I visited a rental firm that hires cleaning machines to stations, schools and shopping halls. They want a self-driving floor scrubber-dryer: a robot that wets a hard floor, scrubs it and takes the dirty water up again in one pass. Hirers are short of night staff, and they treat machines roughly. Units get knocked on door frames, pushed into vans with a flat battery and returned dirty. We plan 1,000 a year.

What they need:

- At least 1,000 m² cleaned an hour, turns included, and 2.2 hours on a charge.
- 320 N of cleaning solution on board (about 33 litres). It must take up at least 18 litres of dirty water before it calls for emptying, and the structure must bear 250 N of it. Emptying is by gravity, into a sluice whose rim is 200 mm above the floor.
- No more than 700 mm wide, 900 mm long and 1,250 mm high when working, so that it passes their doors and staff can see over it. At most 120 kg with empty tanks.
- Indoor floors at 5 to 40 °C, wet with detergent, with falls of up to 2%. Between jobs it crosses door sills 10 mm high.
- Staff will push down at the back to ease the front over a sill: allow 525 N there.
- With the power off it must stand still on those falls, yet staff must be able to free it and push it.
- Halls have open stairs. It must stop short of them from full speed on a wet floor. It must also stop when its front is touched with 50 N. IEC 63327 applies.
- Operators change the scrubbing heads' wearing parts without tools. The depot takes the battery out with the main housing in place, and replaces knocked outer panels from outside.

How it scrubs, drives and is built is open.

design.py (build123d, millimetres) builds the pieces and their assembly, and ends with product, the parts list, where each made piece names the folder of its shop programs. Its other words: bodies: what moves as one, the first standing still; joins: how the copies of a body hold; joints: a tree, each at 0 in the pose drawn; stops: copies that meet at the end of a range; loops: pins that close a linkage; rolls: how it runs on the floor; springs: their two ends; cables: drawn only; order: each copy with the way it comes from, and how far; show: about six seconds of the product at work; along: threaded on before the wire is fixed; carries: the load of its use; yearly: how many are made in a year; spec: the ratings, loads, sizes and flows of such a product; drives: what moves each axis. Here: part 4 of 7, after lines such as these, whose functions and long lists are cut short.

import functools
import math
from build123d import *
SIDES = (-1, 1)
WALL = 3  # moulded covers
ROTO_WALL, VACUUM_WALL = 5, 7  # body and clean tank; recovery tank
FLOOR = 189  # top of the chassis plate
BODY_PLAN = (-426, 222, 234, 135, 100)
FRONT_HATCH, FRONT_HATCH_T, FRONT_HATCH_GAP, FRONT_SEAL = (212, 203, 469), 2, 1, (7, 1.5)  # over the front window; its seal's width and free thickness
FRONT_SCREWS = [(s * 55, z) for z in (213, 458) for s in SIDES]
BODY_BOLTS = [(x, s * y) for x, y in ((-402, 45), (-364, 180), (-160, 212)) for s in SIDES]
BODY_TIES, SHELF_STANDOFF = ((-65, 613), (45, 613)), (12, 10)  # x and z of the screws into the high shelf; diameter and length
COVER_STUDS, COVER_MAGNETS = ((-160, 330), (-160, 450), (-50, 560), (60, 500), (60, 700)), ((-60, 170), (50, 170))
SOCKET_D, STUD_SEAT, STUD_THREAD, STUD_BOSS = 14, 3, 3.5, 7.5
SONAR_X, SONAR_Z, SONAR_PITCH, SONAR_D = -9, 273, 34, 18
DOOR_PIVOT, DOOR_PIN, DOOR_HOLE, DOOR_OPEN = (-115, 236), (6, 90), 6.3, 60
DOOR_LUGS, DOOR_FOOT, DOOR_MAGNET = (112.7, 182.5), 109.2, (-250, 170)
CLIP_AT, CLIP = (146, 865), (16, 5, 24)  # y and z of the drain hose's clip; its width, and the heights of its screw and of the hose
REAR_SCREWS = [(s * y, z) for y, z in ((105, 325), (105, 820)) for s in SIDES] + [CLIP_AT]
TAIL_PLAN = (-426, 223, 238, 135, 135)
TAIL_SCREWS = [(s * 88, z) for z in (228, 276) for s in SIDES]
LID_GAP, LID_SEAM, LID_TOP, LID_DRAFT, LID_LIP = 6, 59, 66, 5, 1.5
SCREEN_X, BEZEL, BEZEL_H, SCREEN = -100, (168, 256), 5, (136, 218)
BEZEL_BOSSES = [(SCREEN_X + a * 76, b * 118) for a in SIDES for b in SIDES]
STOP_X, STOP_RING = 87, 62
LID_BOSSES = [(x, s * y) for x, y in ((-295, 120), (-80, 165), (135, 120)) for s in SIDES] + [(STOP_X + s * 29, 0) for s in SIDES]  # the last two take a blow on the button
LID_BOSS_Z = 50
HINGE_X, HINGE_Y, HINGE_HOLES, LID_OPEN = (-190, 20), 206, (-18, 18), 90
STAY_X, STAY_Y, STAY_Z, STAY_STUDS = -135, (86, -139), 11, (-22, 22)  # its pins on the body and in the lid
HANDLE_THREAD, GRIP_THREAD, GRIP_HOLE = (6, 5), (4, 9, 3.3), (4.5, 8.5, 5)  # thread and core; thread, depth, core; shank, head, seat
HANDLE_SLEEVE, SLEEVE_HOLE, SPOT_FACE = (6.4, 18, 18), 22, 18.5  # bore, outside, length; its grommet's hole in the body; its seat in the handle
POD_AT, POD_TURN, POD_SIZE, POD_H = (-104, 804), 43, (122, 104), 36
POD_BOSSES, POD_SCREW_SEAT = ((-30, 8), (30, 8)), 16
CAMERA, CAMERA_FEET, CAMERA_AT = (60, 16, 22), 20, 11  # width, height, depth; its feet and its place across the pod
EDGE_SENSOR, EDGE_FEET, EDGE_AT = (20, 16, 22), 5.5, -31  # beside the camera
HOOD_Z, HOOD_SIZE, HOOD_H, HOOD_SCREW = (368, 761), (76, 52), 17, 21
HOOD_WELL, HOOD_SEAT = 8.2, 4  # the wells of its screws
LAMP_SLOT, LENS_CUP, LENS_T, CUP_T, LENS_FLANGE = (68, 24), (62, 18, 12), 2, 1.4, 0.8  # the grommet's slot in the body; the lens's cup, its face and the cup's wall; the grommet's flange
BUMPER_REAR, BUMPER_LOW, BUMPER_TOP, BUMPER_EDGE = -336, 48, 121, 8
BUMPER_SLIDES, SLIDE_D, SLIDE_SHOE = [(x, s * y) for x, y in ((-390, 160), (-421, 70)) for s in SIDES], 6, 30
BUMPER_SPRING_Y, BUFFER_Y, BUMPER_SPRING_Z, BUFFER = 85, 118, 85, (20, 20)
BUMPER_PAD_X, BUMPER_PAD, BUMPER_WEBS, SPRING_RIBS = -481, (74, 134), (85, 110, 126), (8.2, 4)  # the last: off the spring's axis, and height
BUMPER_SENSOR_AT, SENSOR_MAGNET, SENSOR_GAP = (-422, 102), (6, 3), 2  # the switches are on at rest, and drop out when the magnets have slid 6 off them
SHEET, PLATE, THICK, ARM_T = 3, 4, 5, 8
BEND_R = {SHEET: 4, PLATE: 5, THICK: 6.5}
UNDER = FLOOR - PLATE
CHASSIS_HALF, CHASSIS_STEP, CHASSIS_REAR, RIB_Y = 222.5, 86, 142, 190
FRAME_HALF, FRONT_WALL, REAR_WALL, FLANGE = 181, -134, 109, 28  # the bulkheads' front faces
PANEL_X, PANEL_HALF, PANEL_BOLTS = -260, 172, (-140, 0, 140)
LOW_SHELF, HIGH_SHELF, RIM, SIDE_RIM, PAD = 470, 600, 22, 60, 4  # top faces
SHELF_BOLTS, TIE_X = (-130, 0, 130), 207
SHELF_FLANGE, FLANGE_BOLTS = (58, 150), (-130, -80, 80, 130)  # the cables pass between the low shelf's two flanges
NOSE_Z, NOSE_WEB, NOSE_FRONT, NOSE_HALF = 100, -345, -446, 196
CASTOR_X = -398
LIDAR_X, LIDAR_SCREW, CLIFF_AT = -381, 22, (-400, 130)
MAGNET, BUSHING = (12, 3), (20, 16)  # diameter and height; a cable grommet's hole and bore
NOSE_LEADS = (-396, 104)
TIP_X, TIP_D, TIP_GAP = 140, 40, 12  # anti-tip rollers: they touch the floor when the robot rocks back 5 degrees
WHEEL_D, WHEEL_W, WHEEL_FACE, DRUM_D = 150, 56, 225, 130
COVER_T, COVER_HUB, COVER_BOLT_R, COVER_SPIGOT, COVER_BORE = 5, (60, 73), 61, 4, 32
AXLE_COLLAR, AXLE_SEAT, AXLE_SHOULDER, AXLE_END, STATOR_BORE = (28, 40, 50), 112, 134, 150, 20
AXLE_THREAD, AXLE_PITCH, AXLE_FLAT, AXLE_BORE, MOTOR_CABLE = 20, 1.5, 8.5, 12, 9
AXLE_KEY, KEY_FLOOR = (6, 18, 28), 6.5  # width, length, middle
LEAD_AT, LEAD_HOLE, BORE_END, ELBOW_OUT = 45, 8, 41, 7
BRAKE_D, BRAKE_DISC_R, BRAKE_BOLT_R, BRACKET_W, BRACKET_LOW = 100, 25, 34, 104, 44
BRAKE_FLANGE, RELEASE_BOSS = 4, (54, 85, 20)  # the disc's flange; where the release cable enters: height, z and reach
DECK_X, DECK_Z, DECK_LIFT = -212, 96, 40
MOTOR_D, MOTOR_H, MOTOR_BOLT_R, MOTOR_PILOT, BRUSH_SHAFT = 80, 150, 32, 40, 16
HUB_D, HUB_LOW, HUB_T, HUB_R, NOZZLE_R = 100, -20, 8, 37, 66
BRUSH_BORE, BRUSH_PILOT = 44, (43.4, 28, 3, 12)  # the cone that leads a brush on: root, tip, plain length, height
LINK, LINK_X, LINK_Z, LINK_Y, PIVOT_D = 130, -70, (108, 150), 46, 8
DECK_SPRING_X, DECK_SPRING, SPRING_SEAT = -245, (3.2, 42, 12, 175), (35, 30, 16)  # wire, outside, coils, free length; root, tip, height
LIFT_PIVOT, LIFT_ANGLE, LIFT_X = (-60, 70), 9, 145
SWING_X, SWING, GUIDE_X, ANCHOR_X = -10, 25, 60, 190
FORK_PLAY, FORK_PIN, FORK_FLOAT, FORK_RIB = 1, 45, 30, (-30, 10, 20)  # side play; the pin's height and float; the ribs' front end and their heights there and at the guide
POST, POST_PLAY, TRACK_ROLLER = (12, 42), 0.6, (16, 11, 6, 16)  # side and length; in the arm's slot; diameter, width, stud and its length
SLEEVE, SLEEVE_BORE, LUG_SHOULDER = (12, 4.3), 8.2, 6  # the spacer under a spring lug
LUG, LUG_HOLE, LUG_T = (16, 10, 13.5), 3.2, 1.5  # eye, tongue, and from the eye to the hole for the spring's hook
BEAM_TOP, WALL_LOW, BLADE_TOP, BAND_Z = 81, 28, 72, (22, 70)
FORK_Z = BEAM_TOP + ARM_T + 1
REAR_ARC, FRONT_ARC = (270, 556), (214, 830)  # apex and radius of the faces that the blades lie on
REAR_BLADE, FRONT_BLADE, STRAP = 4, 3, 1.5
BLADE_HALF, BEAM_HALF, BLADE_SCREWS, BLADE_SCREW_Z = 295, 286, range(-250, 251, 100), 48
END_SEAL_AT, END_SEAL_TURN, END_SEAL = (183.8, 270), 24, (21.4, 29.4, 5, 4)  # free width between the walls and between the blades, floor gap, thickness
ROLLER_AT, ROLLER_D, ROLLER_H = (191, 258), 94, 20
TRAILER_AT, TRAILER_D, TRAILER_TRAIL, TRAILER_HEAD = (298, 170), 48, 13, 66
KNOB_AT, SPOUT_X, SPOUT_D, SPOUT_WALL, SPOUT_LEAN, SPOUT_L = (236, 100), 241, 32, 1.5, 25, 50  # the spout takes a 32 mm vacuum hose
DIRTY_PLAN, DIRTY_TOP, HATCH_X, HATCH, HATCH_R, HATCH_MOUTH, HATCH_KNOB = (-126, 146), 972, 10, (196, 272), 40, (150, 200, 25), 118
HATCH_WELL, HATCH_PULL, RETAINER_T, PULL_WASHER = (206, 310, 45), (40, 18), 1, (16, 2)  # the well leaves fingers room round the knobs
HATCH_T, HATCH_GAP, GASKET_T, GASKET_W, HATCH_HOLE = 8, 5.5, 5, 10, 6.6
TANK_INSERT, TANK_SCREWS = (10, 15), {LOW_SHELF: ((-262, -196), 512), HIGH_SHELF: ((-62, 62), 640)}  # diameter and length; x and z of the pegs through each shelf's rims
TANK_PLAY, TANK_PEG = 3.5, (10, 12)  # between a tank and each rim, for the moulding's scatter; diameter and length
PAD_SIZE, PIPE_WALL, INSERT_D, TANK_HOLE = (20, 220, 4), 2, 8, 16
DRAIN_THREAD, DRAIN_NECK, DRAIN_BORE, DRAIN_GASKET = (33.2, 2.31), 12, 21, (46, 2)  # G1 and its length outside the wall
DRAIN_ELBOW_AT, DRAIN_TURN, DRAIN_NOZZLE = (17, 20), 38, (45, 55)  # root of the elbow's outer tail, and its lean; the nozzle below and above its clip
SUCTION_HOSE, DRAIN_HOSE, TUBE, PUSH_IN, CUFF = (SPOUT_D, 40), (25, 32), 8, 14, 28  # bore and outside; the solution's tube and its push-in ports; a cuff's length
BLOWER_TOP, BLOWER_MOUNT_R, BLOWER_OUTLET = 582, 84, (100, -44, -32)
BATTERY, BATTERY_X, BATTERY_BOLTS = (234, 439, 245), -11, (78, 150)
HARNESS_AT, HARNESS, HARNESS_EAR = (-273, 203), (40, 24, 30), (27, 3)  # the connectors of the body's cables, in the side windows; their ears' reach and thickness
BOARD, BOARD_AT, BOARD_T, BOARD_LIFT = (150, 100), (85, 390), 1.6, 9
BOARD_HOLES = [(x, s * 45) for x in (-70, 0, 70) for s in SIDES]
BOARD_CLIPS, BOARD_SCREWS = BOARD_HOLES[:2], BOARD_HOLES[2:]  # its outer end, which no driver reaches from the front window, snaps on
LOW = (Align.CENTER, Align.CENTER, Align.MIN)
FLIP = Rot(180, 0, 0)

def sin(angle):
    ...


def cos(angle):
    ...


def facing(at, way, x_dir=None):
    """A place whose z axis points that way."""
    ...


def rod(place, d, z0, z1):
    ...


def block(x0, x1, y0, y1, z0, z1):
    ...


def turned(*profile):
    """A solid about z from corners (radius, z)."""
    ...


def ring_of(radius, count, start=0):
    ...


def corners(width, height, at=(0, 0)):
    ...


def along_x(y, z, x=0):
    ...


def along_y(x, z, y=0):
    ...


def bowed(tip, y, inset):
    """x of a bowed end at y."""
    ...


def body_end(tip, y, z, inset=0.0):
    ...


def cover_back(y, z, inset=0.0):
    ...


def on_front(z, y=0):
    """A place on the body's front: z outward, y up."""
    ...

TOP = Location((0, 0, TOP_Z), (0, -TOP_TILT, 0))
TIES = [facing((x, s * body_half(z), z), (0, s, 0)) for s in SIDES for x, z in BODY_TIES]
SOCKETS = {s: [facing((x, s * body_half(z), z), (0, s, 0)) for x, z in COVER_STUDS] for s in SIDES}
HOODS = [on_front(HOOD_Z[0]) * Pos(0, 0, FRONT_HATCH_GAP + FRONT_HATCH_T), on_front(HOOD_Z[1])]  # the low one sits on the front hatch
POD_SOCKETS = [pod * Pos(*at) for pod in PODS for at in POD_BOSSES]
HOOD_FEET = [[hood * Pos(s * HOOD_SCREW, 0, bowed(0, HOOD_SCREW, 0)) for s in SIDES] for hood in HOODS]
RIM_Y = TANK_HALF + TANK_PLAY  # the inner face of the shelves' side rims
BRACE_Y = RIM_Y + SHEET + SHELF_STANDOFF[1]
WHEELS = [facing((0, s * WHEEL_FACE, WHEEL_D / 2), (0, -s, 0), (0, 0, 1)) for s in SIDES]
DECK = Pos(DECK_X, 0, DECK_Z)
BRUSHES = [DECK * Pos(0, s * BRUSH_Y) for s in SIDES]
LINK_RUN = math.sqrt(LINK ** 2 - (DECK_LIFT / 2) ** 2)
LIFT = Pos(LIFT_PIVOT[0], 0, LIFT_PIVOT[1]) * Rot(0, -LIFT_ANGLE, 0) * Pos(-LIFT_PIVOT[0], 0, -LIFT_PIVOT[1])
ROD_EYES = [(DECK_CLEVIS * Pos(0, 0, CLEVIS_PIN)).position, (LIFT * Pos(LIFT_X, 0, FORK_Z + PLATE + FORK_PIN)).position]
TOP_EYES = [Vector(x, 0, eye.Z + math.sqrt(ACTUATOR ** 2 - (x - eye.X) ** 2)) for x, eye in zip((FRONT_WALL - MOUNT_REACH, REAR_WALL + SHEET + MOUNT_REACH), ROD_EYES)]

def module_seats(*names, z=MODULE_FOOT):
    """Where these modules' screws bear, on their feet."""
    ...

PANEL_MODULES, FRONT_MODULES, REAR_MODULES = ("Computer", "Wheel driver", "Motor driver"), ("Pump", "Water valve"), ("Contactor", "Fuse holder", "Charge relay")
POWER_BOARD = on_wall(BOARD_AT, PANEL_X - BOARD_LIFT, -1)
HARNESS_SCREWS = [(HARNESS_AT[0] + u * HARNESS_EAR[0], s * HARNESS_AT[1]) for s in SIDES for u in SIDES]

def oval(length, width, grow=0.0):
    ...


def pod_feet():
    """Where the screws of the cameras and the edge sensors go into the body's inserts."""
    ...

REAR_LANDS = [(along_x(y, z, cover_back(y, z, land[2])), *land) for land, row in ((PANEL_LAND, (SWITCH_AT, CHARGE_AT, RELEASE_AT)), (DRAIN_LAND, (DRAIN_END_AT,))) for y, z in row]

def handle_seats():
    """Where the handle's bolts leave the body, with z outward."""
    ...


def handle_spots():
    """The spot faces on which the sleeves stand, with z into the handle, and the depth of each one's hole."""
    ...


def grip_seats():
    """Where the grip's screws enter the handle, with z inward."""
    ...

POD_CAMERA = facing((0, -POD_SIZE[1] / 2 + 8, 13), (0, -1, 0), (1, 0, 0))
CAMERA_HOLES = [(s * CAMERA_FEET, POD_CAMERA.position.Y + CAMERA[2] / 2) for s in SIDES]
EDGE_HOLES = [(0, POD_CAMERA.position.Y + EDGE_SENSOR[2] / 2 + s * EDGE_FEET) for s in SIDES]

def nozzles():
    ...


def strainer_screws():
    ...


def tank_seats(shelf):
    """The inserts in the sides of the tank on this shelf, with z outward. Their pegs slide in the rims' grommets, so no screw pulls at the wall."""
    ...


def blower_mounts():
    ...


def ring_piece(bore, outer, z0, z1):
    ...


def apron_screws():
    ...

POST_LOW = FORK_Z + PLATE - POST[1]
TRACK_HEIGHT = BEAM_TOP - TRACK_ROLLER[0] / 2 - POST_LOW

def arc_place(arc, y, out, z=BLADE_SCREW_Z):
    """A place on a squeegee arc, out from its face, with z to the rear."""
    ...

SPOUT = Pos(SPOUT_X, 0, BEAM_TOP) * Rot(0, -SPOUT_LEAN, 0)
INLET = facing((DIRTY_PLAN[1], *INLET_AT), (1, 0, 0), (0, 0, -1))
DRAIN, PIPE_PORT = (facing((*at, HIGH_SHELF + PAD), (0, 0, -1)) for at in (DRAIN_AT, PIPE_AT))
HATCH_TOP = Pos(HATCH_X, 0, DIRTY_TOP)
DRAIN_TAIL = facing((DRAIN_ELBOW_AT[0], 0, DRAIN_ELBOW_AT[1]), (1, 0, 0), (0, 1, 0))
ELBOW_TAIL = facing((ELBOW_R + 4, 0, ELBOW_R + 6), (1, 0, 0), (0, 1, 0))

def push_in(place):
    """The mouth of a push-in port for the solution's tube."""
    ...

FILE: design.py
@functools.cache
def make_board_clip():
    """A standoff whose slit top snaps through the board's hole. The board lies on z = 0."""
    back = -BOARD_LIFT - SHEET
    with BuildPart() as clip:
        add(turned((0, back - 0.6), (2.6, back - 0.6), (2.6, back), (2.1, back), (2.1, 0), (1.55, 0), (1.55, BOARD_T + 0.05), (1.9, BOARD_T + 0.4), (1.1, BOARD_T + 3), (0, BOARD_T + 3)))
        add(block(-0.5, 0.5, -3, 3, -6, 6), mode=Mode.SUBTRACT)
    return clip.part


@functools.cache
def make_power_board():
    with BuildPart() as board:
        with BuildSketch():
            Rectangle(*BOARD)
            with Locations(*BOARD_HOLES):
                Circle(1.6, mode=Mode.SUBTRACT)
        extrude(amount=BOARD_T)
    return board.part


@functools.cache
def make_lidar():
    with BuildPart() as lidar:
        with BuildSketch():
            RectangleRounded(58, 60, 8)
        extrude(amount=-22)
        add(turned((0, -22), (28, -22), (25, -58, 4), (0, -58)))
        add([rod(Pos(0, s * LIDAR_SCREW), 4, -9, 0) for s in SIDES], mode=Mode.SUBTRACT)
    return lidar.part


def pod_unit(sizes, lenses, feet):
    """A sensor that looks out of a pod's window, in the pod's frame."""
    with BuildPart() as unit:
        with BuildSketch(Plane(POD_CAMERA)):
            RectangleRounded(*sizes[:2], 4)
        extrude(amount=-sizes[2])
        add([rod(POD_CAMERA * Pos(x, 0), d, -1, 0) for x, d in lenses], mode=Mode.SUBTRACT)
        add([rod(Pos(*at), 9, 0, 8) for at in feet])
        add([rod(Pos(*at), d, z, POD_H) for at in feet for d, z in ((4.5, 0), (8, POD_SCREW_SEAT))], mode=Mode.SUBTRACT)
    return unit.part


@functools.cache
def make_depth_camera():
    return pod_unit(CAMERA, [(x, 9) for x in (-20, 0, 20)], CAMERA_HOLES)


@functools.cache
def make_edge_sensor():
    """Its beam meets the floor 550 ahead of the castor and outside the wheels' track; at full speed on a wet floor the robot stops in 430."""
    return pod_unit(EDGE_SENSOR, [(s * 4, 6) for s in SIDES], EDGE_HOLES)


@functools.cache
def make_front_camera():
    return turned((0, -12), (9, -12), (9, HOOD_H), (6, HOOD_H), (5, HOOD_H - 1), (0, HOOD_H - 1))


@functools.cache
def make_sonar():
    r = SONAR_D / 2
    return turned((0, 1), (r - 2, 1), (r - 2, 1.4), (r + 1.2, 1.4), (r + 1.2, 0.25), (r, 0.25), (r, -WALL - 0.25), (r + 0.8, -WALL - 0.25), (r - 0.2, -8), (r - 0.2, -14), (0, -14))  # its sleeve's bead catches behind the wall


@functools.cache
def barrel(d, length):
    """A sensor in a threaded barrel."""
    return turned((0, 0), (d / 2 - 0.5, 0), (d / 2, 0.5), (d / 2, length), (0, length))


@functools.cache
def flat_unit(length, width, height):
    with BuildPart() as unit:
        with BuildSketch():
            RectangleRounded(length, width, 3)
        extrude(amount=height)
    return unit.part


@functools.cache
def make_side_lamp():
    with BuildPart() as lamp:
        extrude(Pos(0, 0, -LENS_CUP[2]) * oval(*LENS_CUP[:2], -1), 3, dir=(0, 0, -1))
    return lamp.part


@functools.cache
def make_screen():
    with BuildPart() as screen:
        add(flat_unit(SCREEN[0] + 10, SCREEN[1] + 10, BEZEL_H - 2))
        add(Pos(0, 0, -16) * flat_unit(SCREEN[0] + 2, SCREEN[1] + 2, 16))
    return screen.part


@functools.cache
def make_stop_body():
    return turned((0, -42), (10.5, -42), (10.5, -14), (11, -14), (11, 3), (14.5, 3), (14.5, 9), (12, 9), (12, 12), (6.1, 12), (6.1, -4), (0, -4))


@functools.cache
def make_stop_head():
    return turned((0, 0), (6, 0), (6, 16), (12.2, 16), (12.2, 13), (14, 13), (17, 19), (17, 25, 2), (0, 27))


@functools.cache
def make_stop_ring():
    return turned((11.15, 0), (STOP_RING / 2, 0), (STOP_RING / 2, 3, 2), (11.15, 3))


@functools.cache
def make_main_switch():
    with BuildPart() as switch:
        add(turned((0, -32), (10.5, -32), (10.5, -12), (11, -12), (11, 0), (14.5, 0), (14.5, 3, 1), (0, 3)))
        add(block(-10, 10, -2.5, 2.5, 3, 9))
    return switch.part


@functools.cache
def make_charge_socket():
    return turned((0, -26), (10.5, -26), (10.5, -12), (11, -12), (11, 0), (14.5, 0), (14.5, 4, 1), (8.5, 4), (8.5, -8), (0, -8))


@functools.cache
def make_release_body():
    """Its cam draws both brakes' cables, and rests past centre."""
    return turned((0, -40), (10.5, -40), (10.5, -12), (11, -12), (11, 0), (14.5, 0), (14.5, 3, 1), (5.05, 3), (5.05, -12), (0, -12))


@functools.cache
def make_release_lever():
    with BuildPart() as lever:
        with BuildSketch(Plane.XY.offset(7)):
            with Locations((28, 0)):
                SlotCenterToCenter(56, 14)
        extrude(amount=6)
        add([rod(Location(), 10, -12, 7), rod(Location(), 18, 3, 7)])
    return lever.part


@functools.cache
def make_hinge_base():
    """The pin lies along x, 3 above the body's top."""
    pin = along_x(0, LID_GAP / 2)
    with BuildPart() as leaf:
        add([block(-28, 28, -42, -5.5, 0, LID_GAP / 2), rod(pin, 5, -28, 28)])
        for side in SIDES:
            add([rod(pin, 10, *sorted((side * 14, side * 28))), block(side * 14, side * 28, -6, 0, 0, LID_GAP / 2)])
        add([rod(Pos(u, -34), 5, -13, 0) for u in HINGE_HOLES])
    return leaf.part


@functools.cache
def make_hinge_leaf():
    pin = along_x(0, LID_GAP / 2)
    with BuildPart() as leaf:
        add([block(-28, 28, -29, -5.5, LID_GAP / 2, LID_GAP), block(-13.8, 13.8, -6, 0, LID_GAP / 2, LID_GAP), rod(pin, 10, -13.8, 13.8)])
        add([rod(Pos(u, -22), 5, LID_GAP, LID_GAP + 13) for u in HINGE_HOLES])
        add(rod(pin, 5.06, -15, 15), mode=Mode.SUBTRACT)
    return leaf.part


STAY_SHUT = STAY_Y[0] - STAY_Y[1]  # pin to pin
STAY_OPEN = (Vector(HINGE_Y - STAY_Y[0], LID_GAP / 2 - STAY_Z) + Vector(STAY_Y[1] - HINGE_Y, STAY_Z - LID_GAP / 2).rotate(Axis.Z, -LID_OPEN)).length
STAY_TUBE, STAY_GUIDE = 190, 6


@functools.cache
def stay_bracket():
    """Its studs point to -z, and its pin lies along x."""
    pin = along_x(0, STAY_Z)
    with BuildPart() as bracket:
        add([flat_unit(22, 60, 3), rod(pin, 5, -8, 8)] + [rod(Pos(0, v), 5, -18, 0) for v in STAY_STUDS])
        for side in SIDES:
            add([block(side * 5.2, side * 8, -6, 6, 3, STAY_Z), rod(pin, 12, *sorted((side * 5.2, side * 8)))])
    return bracket.part


@functools.cache
def make_stay_tube():
    """It runs from its eye along z. The rod's head meets its mouth when the lid is open."""
    eye, mouth = along_x(0, 0), STAY_TUBE - STAY_GUIDE
    with BuildPart() as tube:
        add([rod(eye, 12, -5, 5), turned((0, 0), (4.8, 0), (4.8, STAY_TUBE), (2.6, STAY_TUBE), (2.6, mouth), (3.6, mouth), (3.6, 10), (0, 10))])
        add(rod(eye, 5.1, -6, 6), mode=Mode.SUBTRACT)
    return tube.part


@functools.cache
def make_stay_rod():
    eye, head = along_x(0, STAY_SHUT), STAY_TUBE - STAY_GUIDE - (STAY_OPEN - STAY_SHUT)
    with BuildPart() as ram:
        add([rod(eye, 12, -5, 5), rod(Location(), 5, head, STAY_SHUT), rod(Location(), 7, head - 20, head)])
        add(rod(eye, 5.1, -6, 6), mode=Mode.SUBTRACT)
    return ram.part


# ---------------------------------------------------------------- standard parts

def socket_head(head, size, depth, top):
    with BuildPart() as screw:
        add(head)
        with BuildSketch(Plane.XY.offset(top)):
            RegularPolygon(size / 2, 6, major_radius=False)
        extrude(amount=-depth, mode=Mode.SUBTRACT)
    return screw.part


@functools.cache
def button_screw(d, length):
    """ISO 7380"""
    head, high, key = {3: (5.7, 1.65, 2), 4: (7.6, 2.2, 2.5), 5: (9.5, 2.75, 3), 6: (10.5, 3.3, 4), 8: (14, 4.4, 5)}[d]
    shape = turned((0, -length), (d * 0.38, -length), (d / 2, d * 0.12 - length), (d / 2, 0), (head / 2, 0), (head / 2, high * 0.15), (head * 0.42, high * 0.55), (key * 0.65, high), (0, high))
    return socket_head(shape, key, high * 0.6, high)


@functools.cache
def tapping_screw(d, length):
    head, high = d * 1.9, d * 0.8
    with BuildPart() as screw:
        add(turned((0, -length), (d / 10, -length), (d / 2, d * 0.8 - length), (d / 2, 0), (head / 2, 0), (head / 2, high * 0.55), (head * 0.34, high), (0, high)))
        with Locations((0, 0, high)):
            for turn in (0, 90):
                Box(d, d / 5, high, rotation=(0, 0, turn), mode=Mode.SUBTRACT)
    return screw.part


@functools.cache
def shoulder_screw(d, length):
    """Head and thread as ISO 7379; the origin lies on its shoulder, and the thread points to -z."""
    thread, run, head, high, key = {6: (5, 9.5, 10, 4.5, 3), 8: (6, 11, 13, 5.5, 4), 10: (8, 13, 16, 7, 5)}[d]
    r = d / 2 - 0.02
    shape = turned((0, -run), (thread / 2 - 0.5, -run), (thread / 2, 0.5 - run), (thread / 2, 0), (r, 0), (r, length), (head / 2, length), (head / 2, length + high - 0.5), (head / 2 - 0.5, length + high), (0, length + high))
    return socket_head(shape, key, high * 0.6, length + high)


@functools.cache
def hexagon(flats, height, bore, depth=None):
    """A nut, or with a blind thread a standoff."""
    with BuildPart() as nut:
        with BuildSketch():
            RegularPolygon(flats / 2, 6, major_radius=False)
        extrude(amount=height)
        add(rod(Location(), bore, height - (depth or height), height), mode=Mode.SUBTRACT)
    return nut.part


@functools.cache
def lock_nut(d):
    """ISO 10511"""
    flats, steel, height = {4: (7, 3.2, 5), 5: (8, 4.7, 6.2), 6: (10, 5.2, 7), 8: (13, 6.8, 9.2)}[d]
    with BuildPart() as nut:
        add([hexagon(flats, steel, d), turned((d / 2, steel), (flats * 0.47, steel), (flats * 0.4, height), (d / 2, height))])
    return nut.part


@functools.cache
def collared_insert(length):
    """Knurled, with a closed end; its collar lies behind the wall, on z = 0."""
    r, end = INSERT_D / 2, max(14 - length, 3)
    return turned((3, -length), (r, -length), (r, 0), (7, 0), (7, 2), (r, 2), (r, end, 0.5), (0, end), (0, 13 - length), (3, 13 - length))


@functools.cache
def make_tank_insert():
    """Knurled, with a closed end; its face lies flush with the wall, on z = 0."""
    r, length = TANK_INSERT[0] / 2, TANK_INSERT[1]
    return turned((3, 0), (r, 0), (r, -length, 1), (0, -length), (0, 3 - length), (3, 3 - length))


@functools.cache
def make_rim_grommet():
    """Drawn at its free size; the rim's outer face is z = 0."""
    bore, seat = TANK_PEG[0] / 2 - 0.1, TANK_HOLE / 2
    return turned((bore, 1.5), (seat + 2, 1.5, 1), (seat + 2, 0), (seat, 0), (seat, -SHEET), (seat + 1.5, -SHEET), (seat + 0.5, -SHEET - 1), (bore, -SHEET - 1))


@functools.cache
def make_ball_stud():
    with BuildPart() as ball_stud:
        add([hexagon(8, 1.5, 1), turned((0, -7.2), (1, -7.2), (STUD_THREAD / 2, -6), (STUD_THREAD / 2, 0.5), (2.5, 0.5), (2.5, 8), (0, 8))])
        with Locations((0, 0, 8.7)):
            Sphere(4)
    return ball_stud.part


@functools.cache
def make_stud_socket():
    r = SOCKET_D / 2
    return turned((4.2, 1.5), (r + 2, 1.5), (r + 2, 0), (r, 0), (r, -5.4), (r + 0.7, -5.4), (r - 1, -9), (r - 1, -12, 2), (0, -12), (0, -10), (4, -10), (4, -4.6), (3.3, -3.4), (3.3, 0))


@functools.cache
def clinch_nut(d):
    shank, body = {4: (5.4, 7.9), 5: (6.4, 8.7)}[d]
    return turned((d / 2, -0.9), (shank / 2, -0.9), (shank / 2, 0), (body / 2, 0), (body / 2, 2), (d / 2, 2))


@functools.cache
def bearing_rings(bore, outer, width, _):
    """The balls keep the rings together."""
    step, gap, bead = (outer - bore) * 0.32, 0.1, width / 12
    with BuildPart() as inner_ring:
        add(ring_piece(bore, bore + step, 0, width))
        with Locations((0, 0, width / 2)):
            Torus((bore + step) / 2, bead)
    with BuildPart() as outer_ring:
        add(ring_piece(bore + step + 2 * gap, outer, 0, width))
        with Locations((0, 0, width / 2)):
            Torus((bore + step) / 2, bead + gap, mode=Mode.SUBTRACT)
    return inner_ring.part, outer_ring.part


@functools.cache
def make_axle_key():
    width, length, _ = AXLE_KEY
    with BuildPart() as key:
        with BuildSketch(Plane.YZ):
            SlotOverall(length - 0.1, width - 0.02, rotation=90)
        extrude(amount=width)
    return key.part


@functools.cache
def make_hose_nozzle():
    with BuildPart() as nozzle:
        add([hexagon(15, 6, 5), ring_piece(5, 10, -7, 0), ring_piece(5, PUSH_IN, 6, 24)])
        add(push_in(Pos(0, 0, 24)), mode=Mode.SUBTRACT)
    return nozzle.part


@functools.cache
def make_tip_roller():
    return turned((5.1, 0.5), (9, 0.5), (9, 1.5), (TIP_D / 2, 1.5, 3), (TIP_D / 2, 14.5, 3), (9, 14.5), (9, 15.5), (5.1, 15.5))


@functools.cache
def make_door_pivot():
    """ISO 2341 A. It drops in from above; drawn out, it frees the door, and the battery can slide past."""
    d, length = DOOR_PIN
    return turned((0, -length), (d / 2 - 1, -length), (d / 2, 2 - length), (d / 2, 0), (5, 0), (5, 1.5), (4.5, 2), (0, 2))


@functools.cache
def make_bumper_buffer():
    d, height = BUFFER
    return turned((0, -10), (3, -10), (3, 0), (d / 2, 0), (d / 2, height, 1), (0, height))


@functools.cache
def disc(d, height):
    with BuildPart() as piece:
        Cylinder(d / 2, height, align=LOW)
    return piece.part


# ---------------------------------------------------------------- catalogue parts

SWIVEL_CASTOR_PLATE_D = 75  # wheel diameter
SWIVEL_CASTOR_PLATE_W = 25  # tread width
SWIVEL_CASTOR_PLATE_H = 100  # total height, floor to plate top
SWIVEL_CASTOR_PLATE_PL = 77  # plate length
SWIVEL_CASTOR_PLATE_PW = 67  # plate width
SWIVEL_CASTOR_PLATE_PT = 2.5  # plate thickness
SWIVEL_CASTOR_PLATE_HX = 61.5  # bolt holes apart, along the plate's length
SWIVEL_CASTOR_PLATE_HY = 51.5  # bolt holes apart, along its width
SWIVEL_CASTOR_PLATE_HOLE = 8.2  # bolt hole
SWIVEL_CASTOR_PLATE_OFF = 30  # axle behind the swivel axis
SWIVEL_CASTOR_PLATE_HUB = 32  # hub length, between the fork's legs
SWIVEL_CASTOR_PLATE_AXLE = 8  # axle bolt
SWIVEL_CASTOR_PLATE_T = 2.5  # fork sheet thickness
SWIVEL_CASTOR_PLATE_RACE = 50  # diameter of the swivel bearing
SWIVEL_CASTOR_PLATE_RH = 9  # height of the swivel bearing


def make_swivel_castor_plate_plate():
    with BuildPart() as plate:
        with Locations((0, 0, -SWIVEL_CASTOR_PLATE_PT / 2)):
            Box(SWIVEL_CASTOR_PLATE_PL, SWIVEL_CASTOR_PLATE_PW, SWIVEL_CASTOR_PLATE_PT)
        fillet(plate.edges().filter_by(Axis.Z), 2.5 * SWIVEL_CASTOR_PLATE_PT)
        with GridLocations(SWIVEL_CASTOR_PLATE_HX, SWIVEL_CASTOR_PLATE_HY, 2, 2):
            Hole(SWIVEL_CASTOR_PLATE_HOLE / 2)
        with Locations((0, 0, -SWIVEL_CASTOR_PLATE_PT)):  # upper ball race
            Cone(0.36 * SWIVEL_CASTOR_PLATE_RACE, 0.46 * SWIVEL_CASTOR_PLATE_RACE, 0.45 * SWIVEL_CASTOR_PLATE_RH, rotation=(180, 0, 0), align=(Align.CENTER, Align.CENTER, Align.MIN))
        floor = SWIVEL_CASTOR_PLATE_PT + SWIVEL_CASTOR_PLATE_RH + SWIVEL_CASTOR_PLATE_T
        with Locations((0, 0, -floor / 2 - 0.2)):  # king pin, riveted under the fork
            Cylinder(SWIVEL_CASTOR_PLATE_AXLE / 2 + 1, floor + 0.4 - SWIVEL_CASTOR_PLATE_PT)
        with Locations((0, 0, -floor - 0.2)):
            Cone(0.8 * SWIVEL_CASTOR_PLATE_AXLE + 1, 0.6 * SWIVEL_CASTOR_PLATE_AXLE, 0.3 * SWIVEL_CASTOR_PLATE_AXLE, rotation=(180, 0, 0), align=(Align.CENTER, Align.CENTER, Align.MIN))
        Cylinder(0.8 * SWIVEL_CASTOR_PLATE_AXLE, SWIVEL_CASTOR_PLATE_PT, mode=Mode.SUBTRACT)  # the pin's head lies sunk in the plate
    return plate.part


def make_swivel_castor_plate_fork():
    top, axle = -SWIVEL_CASTOR_PLATE_PT - SWIVEL_CASTOR_PLATE_RH, SWIVEL_CASTOR_PLATE_D / 2 - SWIVEL_CASTOR_PLATE_H
    with BuildPart() as fork:
        with BuildSketch(Plane.YZ):  # bent sheet: a crown and two legs
            with Locations((0, top - SWIVEL_CASTOR_PLATE_H)):
                RectangleRounded(SWIVEL_CASTOR_PLATE_HUB + 2 * SWIVEL_CASTOR_PLATE_T, 2 * SWIVEL_CASTOR_PLATE_H, 2.5 * SWIVEL_CASTOR_PLATE_T)
                RectangleRounded(SWIVEL_CASTOR_PLATE_HUB, 2 * SWIVEL_CASTOR_PLATE_H - 2 * SWIVEL_CASTOR_PLATE_T, 1.5 * SWIVEL_CASTOR_PLATE_T, mode=Mode.SUBTRACT)
        extrude(amount=2 * SWIVEL_CASTOR_PLATE_D, both=True)
        with BuildSketch(Plane.XZ):  # outline from the side
            with Locations((-SWIVEL_CASTOR_PLATE_OFF, axle)):
                Circle(1.3 * SWIVEL_CASTOR_PLATE_AXLE)
            with Locations((0, top - SWIVEL_CASTOR_PLATE_RH / 2)):
                Rectangle(SWIVEL_CASTOR_PLATE_RACE, SWIVEL_CASTOR_PLATE_RH)
            make_hull()
        extrude(amount=SWIVEL_CASTOR_PLATE_D, both=True, mode=Mode.INTERSECT)
        with Locations((0, 0, top)):  # lower ball race
            Cone(SWIVEL_CASTOR_PLATE_RACE / 2, 0.46 * SWIVEL_CASTOR_PLATE_RACE, 0.5 * SWIVEL_CASTOR_PLATE_RH, align=(Align.CENTER, Align.CENTER, Align.MIN))
        with Locations((0, 0, top)):
            Cylinder(SWIVEL_CASTOR_PLATE_AXLE / 2 + 1.1, 3 * SWIVEL_CASTOR_PLATE_RH, mode=Mode.SUBTRACT)
        with Locations(Location((-SWIVEL_CASTOR_PLATE_OFF, 0, axle), (90, 0, 0))):
            Cylinder(SWIVEL_CASTOR_PLATE_AXLE / 2, SWIVEL_CASTOR_PLATE_HUB + 2 * SWIVEL_CASTOR_PLATE_T + 1.6 * SWIVEL_CASTOR_PLATE_AXLE)
        for side in (-1, 1):  # bolt head and nut
            with BuildSketch(Plane((-SWIVEL_CASTOR_PLATE_OFF, side * (SWIVEL_CASTOR_PLATE_HUB / 2 + SWIVEL_CASTOR_PLATE_T), axle), (1, 0, 0), (0, side, 0))):
                RegularPolygon(0.8 * SWIVEL_CASTOR_PLATE_AXLE, 6, major_radius=False)
            extrude(amount=0.65 * SWIVEL_CASTOR_PLATE_AXLE)
    return fork.part


def make_swivel_castor_plate_wheel():
    with BuildPart() as wheel:
        with Locations(Location((-SWIVEL_CASTOR_PLATE_OFF, 0, SWIVEL_CASTOR_PLATE_D / 2 - SWIVEL_CASTOR_PLATE_H), (90, 0, 0))):
            Cylinder(SWIVEL_CASTOR_PLATE_D / 2, SWIVEL_CASTOR_PLATE_W)
        fillet(wheel.edges().filter_by(GeomType.CIRCLE), 0.16 * SWIVEL_CASTOR_PLATE_W)
        for side in (-1, 1):
            with Locations(Location((-SWIVEL_CASTOR_PLATE_OFF, side * SWIVEL_CASTOR_PLATE_W / 2, SWIVEL_CASTOR_PLATE_D / 2 - SWIVEL_CASTOR_PLATE_H), (90, 0, 0))):
                Cylinder(0.38 * SWIVEL_CASTOR_PLATE_D, 0.06 * SWIVEL_CASTOR_PLATE_W, mode=Mode.SUBTRACT)  # the rim lies in from the tread
                Cylinder(0.33 * SWIVEL_CASTOR_PLATE_D, 0.6 * SWIVEL_CASTOR_PLATE_W, mode=Mode.SUBTRACT)
        with Locations(Location((-SWIVEL_CASTOR_PLATE_OFF, 0, SWIVEL_CASTOR_PLATE_D / 2 - SWIVEL_CASTOR_PLATE_H), (90, 0, 0))):
            Cylinder(0.9 * SWIVEL_CASTOR_PLATE_AXLE + 2, SWIVEL_CASTOR_PLATE_HUB - 0.4)
            Cylinder(SWIVEL_CASTOR_PLATE_AXLE / 2 + 0.1, 2 * SWIVEL_CASTOR_PLATE_HUB, mode=Mode.SUBTRACT)
    return wheel.part


@functools.cache
def shaft_seal(shaft, housing, w):
    r, h = shaft / 2, (housing - shaft) / 2  # h is the room between shaft and housing
    ring = [(0.93, 0), (1, 0.1), (1, 0.9), (0.93, 1), (0.76, 1), (0.72, 0.95), (0.72, 0.28)]
    # the lip touches the shaft at 0.72 of the width: steep (45 deg) on the oil side, shallow (25 deg) on the air side
    lip = [(0.3, 0.28), (0.25, 0.42), (0.3, 0.56), (0.3, 0.76), (0.36, 0.8), (0.36, 0.88), (0.3, 0.95), (0.23, 0.95), (0, 0.72), (0.205, 0.28), (0.22, 0)]
    with BuildPart() as seal:
        with BuildSketch(Plane.XZ):
            with BuildLine():
                Polyline(*[(r + a * h, b * w) for a, b in ring], *[(r + a * w, b * w) for a, b in lip], close=True)
            make_face()
            with Locations((r + 0.34 * w, 0.66 * w)):
                Circle(0.07 * w)  # the garter spring, in its groove, a little to the air side of the edge
        revolve(axis=Axis.Z)
    return seal.part


FLANGED_BUSH_BORE = 8  # shaft diameter
FLANGED_BUSH_OD = 10  # housing bore
FLANGED_BUSH_L = 5.5  # length in all, flange included
FLANGED_BUSH_FLANGE = 15  # flange diameter
FLANGED_BUSH_T = 1  # flange thickness
FLANGED_BUSH_CH = 0.8  # length of the lead-in outside


@functools.cache
def flanged_bush(length=FLANGED_BUSH_L):
    with BuildPart() as bush:
        with Locations((0, 0, FLANGED_BUSH_T - length)):
            Cylinder(FLANGED_BUSH_OD / 2, length, align=(Align.CENTER, Align.CENTER, Align.MIN))
        chamfer(bush.edges().filter_by(GeomType.CIRCLE).sort_by(Axis.Z)[0], FLANGED_BUSH_CH, FLANGED_BUSH_CH * math.tan(math.radians(30)), reference=bush.faces().filter_by(GeomType.CYLINDER)[0])
        Cylinder(FLANGED_BUSH_FLANGE / 2, FLANGED_BUSH_T, align=(Align.CENTER, Align.CENTER, Align.MIN))
        Cylinder(FLANGED_BUSH_BORE / 2, 3 * length, mode=Mode.SUBTRACT)
        rims = bush.edges().filter_by(GeomType.CIRCLE)
        chamfer(rims.group_by(Axis.Z)[-1].sort_by(SortBy.RADIUS)[0], 0.3 * FLANGED_BUSH_T)
        fillet(rims.group_by(Axis.Z)[-1].sort_by(SortBy.RADIUS)[-1], 0.2 * FLANGED_BUSH_T)
    return bush.part


# ---------------------------------------------------------------- where the small parts sit

UP, DOWN, AHEAD, BACK = (0, 0, 1), (0, 0, -1), (-1, 0, 0), (1, 0, 0)
HAND = {-1: "left", 1: "right"}
LID_FACE = TOP * Pos(0, 0, LID_TOP)
HINGES = [TOP * Pos(x, HINGE_Y) for x in HINGE_X]
LINKS = [(s, z) for s in SIDES for z in LINK_Z]
TRAILERS = [LIFT * Pos(TRAILER_AT[0], s * TRAILER_AT[1], TRAILER_HEAD) * Rot(0, 0, 180) for s in SIDES]
TRAILER_AXLE = along_y(TRAILER_TRAIL, TRAILER_D / 2 - TRAILER_HEAD)
CASTOR = Pos(CASTOR_X, 0, NOSE_Z) * Rot(0, 0, 180)
CASTOR_AXLE = along_y(-SWIVEL_CASTOR_PLATE_OFF, SWIVEL_CASTOR_PLATE_D / 2 - NOSE_Z)
ROLLERS = [LIFT * Pos(ROLLER_AT[0], s * ROLLER_AT[1], BEAM_TOP) for s in SIDES]
SWING_PIVOT = LIFT * facing((SWING_X, 0, FORK_Z), DOWN)
SWITCH, CHARGE, RELEASE, DRAIN_END = (land[0] for land in REAR_LANDS)
STOP = LID_FACE * Pos(STOP_X, 0)
DRAIN_ELBOW = facing(DRAIN_END.position, BACK, (0, sin(DRAIN_TURN), cos(DRAIN_TURN)))
REAR_SEATS = [facing((cover_back(y, z, 1.2), y, z), BACK, (0, 1, 0)) for y, z in REAR_SCREWS]  # the last is the clip's
NOZZLE = Pos((REAR_SEATS[-1] * Pos(0, 0, CLIP[2])).position)
STAY_FOOT, STAY_HEAD = TOP * Pos(STAY_X, STAY_Y[0]), TOP * Pos(STAY_X, STAY_Y[1], 2 * STAY_Z) * FLIP
STAY = STAY_FOOT * facing((0, 0, STAY_Z), (0, -1, 0), BACK)
HATCH_COVER = HATCH_TOP * Pos(0, 0, HATCH_GAP)
BUMPER_SPRINGS = [facing((NOSE_FRONT, s * BUMPER_SPRING_Y, BUMPER_SPRING_Z), AHEAD) for s in SIDES]
BUMPER_SPRING, BUMPER_SPRING_L = (1, 13, 6, 43), NOSE_FRONT - BUMPER_PAD_X  # wire, outside, coils, free length
BUMPER_SENSORS = [Pos(BUMPER_SENSOR_AT[0], s * BUMPER_SENSOR_AT[1], BUMPER_TOP - WALL - SENSOR_MAGNET[1] - SENSOR_GAP) * FLIP for s in SIDES]
POSTS = [LIFT * Pos(x, 0, POST_LOW) * Rot(0, 0, turn) for x, turn in ((GUIDE_X, 0), (ANCHOR_X, 180))]
LUGS = [at * Pos(0, 0, SLEEVE[1] - LUG_SHOULDER) for at in POSTS]
TRACK = POSTS[0] * facing((-POST[0] / 2, 0, TRACK_HEIGHT), AHEAD)
HOOK = LUG[2] + LUG_HOLE / 2  # from a lug's eye to where the spring's hook bears
CENTRING = LUGS[0] * along_x(0, LUG_T / 2, HOOK)
CENTRING_SPRING, CENTRING_L = (2.5, 17, 23, 80), ANCHOR_X - GUIDE_X - 2 * HOOK
SPRING_SEATS = [facing((DECK_SPRING_X, 0, UNDER), DOWN), Pos(DECK_SPRING_X, 0, DECK_Z + PLATE)]
DECK_SPRING_L = UNDER - DECK_Z - PLATE
TIPS = [facing((TIP_X, s * (WHEEL_FACE - AXLE_SHOULDER), TIP_GAP + TIP_D / 2), (0, s, 0)) for s in SIDES]
DOOR_POSTS = [Pos(DOOR_PIVOT[0], s * DOOR_PIVOT[1], DOOR_FOOT) * Rot(0, 0, 90 - s * 90) for s in SIDES]
END_SEALS = [LIFT * Pos(END_SEAL_AT[0], s * END_SEAL_AT[1]) * Rot(0, 0, s * END_SEAL_TURN) * facing((0, END_SEAL[3] / 2, 0), (0, -1, 0), BACK) for s in SIDES]


def link_pivot(side, z, on_deck):
    return facing((LINK_X - LINK_RUN * on_deck, side * LINK_Y, z + DECK_LIFT / 2 * on_deck), (0, side, 0))


def eye_pin(eye):
    return facing(eye + Vector(0, -15, 0), (0, 1, 0))


def on_wheels(radius, count, z):
    return {s: [wheel * Pos(*at, z) for at in ring_of(radius, count)] for s, wheel in zip(SIDES, WHEELS)}


def by_side(name, places):
    return {f"{HAND[s]} {name}": places[s] for s in SIDES}


def on_magnet_flange(side, x, z):
    return facing((x, side * (CHASSIS_HALF + BEND_R[PLATE] + PLATE + MAGNET[1]), z), (0, -side, 0))


def behind(seats, depth):
    """The places on the far side of a wall."""
    return [at * facing((0, 0, -depth), DOWN) for at in seats]


def lifted(seats, height):
    return [at * Pos(0, 0, height) for at in seats]


HANDLE_SLEEVES = behind([spot for spot, _ in handle_spots()], HANDLE_SLEEVE[2])
TANK_SEATS = {shelf: tank_seats(shelf) for shelf in TANK_SCREWS}
FRONT_INSERTS = [on_front(z, y) for y, z in FRONT_SCREWS]
ELBOW_CUFF, SPOUT_CUFF = INLET * ELBOW_TAIL, LIFT * SPOUT * Pos(0, 0, SPOUT_L + 2 - CUFF)
DRAIN_CUFFS = {"tank": DRAIN * Pos(0, 0, DRAIN_NECK), "inner": DRAIN_ELBOW * Pos(0, 0, -DRAIN_NECK) * Rot(0, 0, DRAIN_TURN) * FLIP, "outer": DRAIN_ELBOW * DRAIN_TAIL}
CASTOR_BOLTS = [CASTOR * facing((*at, -SWIVEL_CASTOR_PLATE_PT), DOWN) for at in corners(SWIVEL_CASTOR_PLATE_HX, SWIVEL_CASTOR_PLATE_HY)]
APRON_WASHERS = [DECK * facing((*at, -WALL), DOWN) for at in apron_screws()]
TIE_SLEEVES = [facing((x, s * (BRACE_Y + PLATE + HANDLE_SLEEVE[2]), z), (0, s, 0)) for s in SIDES for x, z in BODY_TIES]
BASE_WASHERS = [hinge * facing((u, -34, -ROTO_WALL), DOWN) for hinge in HINGES for u in HINGE_HOLES]
LEAF_WASHERS = [hinge * Pos(u, -22, LID_GAP + WALL + 2) for hinge in HINGES for u in HINGE_HOLES]
STAY_WASHERS = [STAY_HEAD * facing((0, v, -WALL), DOWN) for v in STAY_STUDS]
SLIDES = [facing((*at, NOSE_Z + PLATE), DOWN) for at in BUMPER_SLIDES]
SHELF_SCREWS = [Pos(x + 19, y, HIGH_SHELF) for x in (FRONT_WALL, REAR_WALL) for y in SHELF_BOLTS]
FLANGE_SCREWS = [along_x(y, LOW_SHELF - 20, FRONT_WALL + SHEET) for y in FLANGE_BOLTS]
KEEL_PIVOTS, DECK_PIVOTS = ([link_pivot(s, z, end) for s, z in LINKS] for end in (0, 1))
DOOR_PIVOTS = [Pos(DOOR_PIVOT[0], s * DOOR_PIVOT[1], FLOOR) for s in SIDES]
KNOBS = [LIFT * Pos(KNOB_AT[0], s * KNOB_AT[1], BEAM_TOP + ARM_T) for s in SIDES]
FORK_PIVOTS = [facing((LIFT_PIVOT[0], s * LINK_Y, LIFT_PIVOT[1]), (0, s, 0)) for s in SIDES]

# For each kind, its groups of places. A place's z axis points the way that the part comes from.
SMALL = {
    "Screw M3x6": {"board": [POWER_BOARD * Pos(*at, BOARD_T) for at in BOARD_SCREWS]},

    "Screw M4x8": {
        "blower": [facing((*at, BLOWER_TOP - 4), DOWN) for at in blower_mounts()],
        "blower mounts": [Pos(*at, HIGH_SHELF) for at in blower_mounts()],
        "apron": lifted(APRON_WASHERS, 1),
        "front modules": module_seats(*FRONT_MODULES),
        "rear modules": module_seats(*REAR_MODULES),
        "harness": [Pos(*at, FLOOR + HARNESS_EAR[1]) for at in HARNESS_SCREWS],
    },
    "Screw M4x10": {
        "lidar": [Pos(LIDAR_X, s * LIDAR_SCREW, FLOOR) for s in SIDES],
        "strainer": [Pos(*at, FLOOR) for at in strainer_screws()],
        "panel modules": module_seats(*PANEL_MODULES),
        "rear blade": [LIFT * arc_place(REAR_ARC, y, REAR_BLADE + STRAP) for y in BLADE_SCREWS],
        "front blade": [LIFT * arc_place(FRONT_ARC, y, -FRONT_BLADE - STRAP - 0.02) * FLIP for y in BLADE_SCREWS],
        **by_side("brake disc", on_wheels(BRAKE_DISC_R, 3, COVER_HUB[1] + BRAKE_FLANGE)),
        "grip": [seat * Pos(0, 0, GRIP_HOLE[2] + 0.6) for seat in grip_seats()],
    },
    "Screw M4x12": {
        **by_side("wheel cover", on_wheels(COVER_BOLT_R, 6, WHEEL_W + COVER_T)),
        **{name: [hood * Pos(s * HOOD_SCREW, 0, HOOD_SEAT) for s in SIDES] for name, hood in zip(("low hood", "high hood"), HOODS)},
    },
    "Screw M4x20": by_side("cameras", {s: [at for at in lifted(pod_feet(), POD_SCREW_SEAT) if s * at.position.Y > 0] for s in SIDES}),
    "Screw M5x10": {
        "panel": [facing((PANEL_X - 18, y, UNDER), DOWN) for y in PANEL_BOLTS],
        "low shelf": [Pos(PANEL_X - 18, y, LOW_SHELF) for y in PANEL_BOLTS] + FLANGE_SCREWS,
        "high shelf": SHELF_SCREWS,
        "front hatch": lifted(FRONT_INSERTS, FRONT_HATCH_GAP + FRONT_HATCH_T),
    },
    "Screw M5x12": {
        **by_side("brake", on_wheels(BRAKE_BOLT_R, 3, AXLE_SEAT + THICK)),
        "rear cover": REAR_SEATS[:-1],
    },
    "Screw M5x20": {"rear skirt": [along_x(y, z, bowed(TAIL_PLAN[1], y, 0.8)) for y, z in TAIL_SCREWS], "clip": lifted(REAR_SEATS[-1:], CLIP[1])},
    "Screw M6x12": {
        "body front": [facing((*at, UNDER), DOWN) for at in BODY_BOLTS if at[0] < NOSE_WEB],
        "body rear": [facing((*at, UNDER), DOWN) for at in BODY_BOLTS if at[0] > NOSE_WEB],
        "battery": [facing((*at, UNDER), DOWN) for at in corners(2 * BATTERY_BOLTS[0], 2 * BATTERY_BOLTS[1], (BATTERY_X, 0))],
        "brush motors": [brush * facing((*at, 0), DOWN) for brush in BRUSHES for at in ring_of(MOTOR_BOLT_R, 4)],
    },
    "Screw M6x16": {
        "spring pegs": behind(BUMPER_SPRINGS, PLATE),
        "upper seat": behind(SPRING_SEATS[:1], PLATE),
        "lower seat": behind(SPRING_SEATS[1:], PLATE),
    },
    "Screw M6x20": {
        "low tank": lifted(TANK_SEATS[LOW_SHELF], TANK_PEG[1]),
        "high tank": lifted(TANK_SEATS[HIGH_SHELF], TANK_PEG[1]),
        "pull": behind([HATCH_COVER], PULL_WASHER[1]),
    },
    "Screw M6x25": by_side("hub", {s: [brush * facing((0, 0, HUB_LOW - BRUSH_PILOT[3]), DOWN)] for s, brush in zip(SIDES, BRUSHES)}),
    "Screw M6x30": {"handle front": lifted(HANDLE_SLEEVES[:2], PLATE), "ties": TIE_SLEEVES},
    "Screw M6x35": {"handle rear": lifted(HANDLE_SLEEVES[2:], PLATE)},
    "Screw M8x16": {"castor": CASTOR_BOLTS},
    "Handle sleeve": {"handle sleeves": HANDLE_SLEEVES, "tie sleeves": TIE_SLEEVES},
    "Sleeve grommet": {"sleeve grommets": handle_seats() + TIES},
    "Large washer M4": {"apron washers": APRON_WASHERS},
    "Tank peg": {"tank pegs": TANK_SEATS[LOW_SHELF] + TANK_SEATS[HIGH_SHELF]},
    "Rim grommet": {name: lifted(TANK_SEATS[shelf], TANK_PLAY + SHEET) for name, shelf in (("low rims", LOW_SHELF), ("high rims", HIGH_SHELF))},
    "Knob retainer": {"retainers": [HATCH_COVER * facing((0, s * HATCH_KNOB, 0), DOWN) for s in SIDES]},
    "Washer M5": {"base washers": BASE_WASHERS, "leaf washers": LEAF_WASHERS, "stay washers": STAY_WASHERS},
    "Lock nut M4": {"hood nuts": behind(HOOD_FEET[0], FRONT_HATCH_T + 0.1)},
    "Lock nut M5": {"hinge bases": lifted(BASE_WASHERS, 1), "hinge leaves": lifted(LEAF_WASHERS, 1), "stay head nuts": lifted(STAY_WASHERS, 1),
                    "stay foot nuts": [STAY_FOOT * facing((0, v, -ROTO_WALL - PLATE), DOWN) for v in STAY_STUDS]},
    "Lock nut M8": {"castor nuts": behind(CASTOR_BOLTS, SWIVEL_CASTOR_PLATE_PT + PLATE)},
    "Jam nut M6": {
        "keel nuts": behind(KEEL_PIVOTS, THICK),
        "fork nuts": behind(FORK_PIVOTS, THICK),
        "deck nuts": behind(DECK_PIVOTS, PLATE),
        "swing nut": behind([SWING_PIVOT], PLATE),
        "track nut": behind([TRACK], POST[0]),
    },
    "Jam nut M8": {"roller nuts": behind(ROLLERS, PLATE), "tip nuts": behind(TIPS, THICK)},
    "Weld nut M5": {"front wall nuts": behind(SHELF_SCREWS[:3], 2 * SHEET), "rear wall nuts": behind(SHELF_SCREWS[3:], 2 * SHEET), "flange nuts": behind(FLANGE_SCREWS, 2 * SHEET)},
    "Weld nut M8": {"knob nuts": behind(KNOBS, ARM_T + PLATE)},
    "Shelf standoff": {"shelf standoffs": [facing((x, s * (RIM_Y + SHEET), z), (0, s, 0)) for s in SIDES for x, z in BODY_TIES]},
    "Ball stud": {**by_side("studs", {s: behind(SOCKETS[s], -STUD_SEAT) for s in SIDES}), **by_side("pod studs", {s: behind(POD_SOCKETS[s + 1:s + 3], -STUD_SEAT) for s in SIDES})},
    "Stud socket": {"sockets": SOCKETS[-1] + SOCKETS[1] + POD_SOCKETS},
    "Lead sleeve": by_side("lead sleeves", {s: [wheel * facing((w * (AXLE_BORE / 2), 0, LEAD_AT), (w, 0, 0)) for w in SIDES] for s, wheel in zip(SIDES, WHEELS)}),
    "Tapping screw 4.2x13": {"lid": [TOP * facing((*at, LID_BOSS_Z - WALL), DOWN) for at in LID_BOSSES]},
    "Tapping screw 2.9x6.5": {"bezel": [LID_FACE * facing((*at, -WALL - 0.8), DOWN) for at in BEZEL_BOSSES]},
    "Bezel washer": {"bezel washers": [LID_FACE * facing((*at, -WALL), DOWN) for at in BEZEL_BOSSES]},
    "Pivot screw": {
        "links on keel": KEEL_PIVOTS,
        "links on deck": DECK_PIVOTS,
    },
    "Fork screw": {"fork on keel": FORK_PIVOTS},
    "Swing screw": {"swing pivot": [SWING_PIVOT]},
    "Swing bush": {"swing bush": [SWING_PIVOT]},
    "Pivot bush": {
        **{f"link {k} bushes": [link_pivot(s, z, end) for end in (0, 1)] for k, (s, z) in enumerate(LINKS, 1)},
        "fork bushes": lifted(FORK_PIVOTS, FORK_PLAY),
    },
    "Eye pin": {"deck top eye": [eye_pin(TOP_EYES[0])], "fork top eye": [eye_pin(TOP_EYES[1])], "deck eye": [eye_pin(ROD_EYES[0])], "fork eye": [eye_pin(ROD_EYES[1])]},
    "Eye bush": {name: [along_y(eye.X, eye.Z)] for name, eye in zip(("deck top bush", "fork top bush", "deck eye bush", "fork eye bush"), TOP_EYES + ROD_EYES)},
    "Lock nut M6": {"deck top nut": [eye_pin(TOP_EYES[0]) * FLIP], "fork top nut": [eye_pin(TOP_EYES[1]) * FLIP], "deck eye nut": [eye_pin(ROD_EYES[0]) * FLIP], "fork eye nut": [eye_pin(ROD_EYES[1]) * FLIP]},
    "Body insert": {"body inserts": [Pos(*at, FLOOR + ROTO_WALL) for at in BODY_BOLTS]},
    "Hatch insert": {"hatch inserts": [HATCH_TOP * facing((0, s * HATCH_KNOB, -VACUUM_WALL), DOWN) for s in SIDES]},
    "Tank insert": {"low inserts": TANK_SEATS[LOW_SHELF], "high inserts": TANK_SEATS[HIGH_SHELF]},
    "Insert M4x5": {"camera inserts": pod_feet() + HOOD_FEET[1]},
    "Insert M5x5": {"rear inserts": [along_x(y, z, body_end(BODY_PLAN[1], y, z)) for y, z in REAR_SCREWS], "front inserts": FRONT_INSERTS},
    "Insert M5x10": {"bumper inserts": SLIDES},
    "Slide screw": {"bumper slides": SLIDES},
    "Slide washer": {"slide washers": lifted(SLIDES, PLATE + 0.5)},
    "Clinch nut": {"clinch nuts": [Pos(PANEL_X - 18, y, FLOOR + SHEET) for y in PANEL_BOLTS] + [facing((PANEL_X - 18, y, LOW_SHELF - 2 * SHEET), DOWN) for y in PANEL_BOLTS]},
    "Clinch nut M4": {"module nuts": behind(module_seats(*PANEL_MODULES, z=0), SHEET)},
    "Board standoff": {"board standoffs": [POWER_BOARD * Pos(*at) * FLIP for at in BOARD_SCREWS]},
    "Board clip": {"board clips": [POWER_BOARD * Pos(*at) * FLIP for at in BOARD_CLIPS]},
    "Long standoff": {"long standoffs": [along_x(y, z, REAR_WALL + SHEET) for y, z in TAIL_SCREWS]},
    "Magnet": {
        **by_side("hub magnets", {s: [brush * facing((*at, HUB_LOW + MAGNET[1]), DOWN) for at in ring_of(HUB_R, 3, 60)] for s, brush in zip(SIDES, BRUSHES)}),
        **by_side("door magnet", {s: [on_magnet_flange(s, *DOOR_MAGNET)] for s in SIDES}),
        **by_side("cover magnets", {s: [on_magnet_flange(s, *at) for at in COVER_MAGNETS] for s in SIDES}),
    },
    "Sensor magnet": {"bumper magnets": lifted(BUMPER_SENSORS, -SENSOR_GAP - SENSOR_MAGNET[1])},
    "Bumper buffer": {"buffers": [facing((NOSE_FRONT, s * BUFFER_Y, BUMPER_SPRING_Z), AHEAD) for s in SIDES]},
    "Panel nut": {"stop nut": [STOP * facing((0, 0, -WALL), DOWN)], "rear nuts": behind((SWITCH, CHARGE, RELEASE), WALL)},
    "Cliff sensor nut": {"cliff nuts": [facing((CLIFF_AT[0], s * CLIFF_AT[1], NOSE_Z), DOWN) for s in SIDES]},
    "Bumper sensor nut": {"sensor nuts": [facing((BUMPER_SENSOR_AT[0], s * BUMPER_SENSOR_AT[1], NOSE_Z), DOWN) for s in SIDES]},
    "Grommet": {
        "hose grommets": [Pos(DECK_X + x, y, FLOOR) for x, y in nozzles()],
        "nose grommets": [Pos(NOSE_LEADS[0], s * NOSE_LEADS[1], NOSE_Z + PLATE) for s in SIDES],
    },
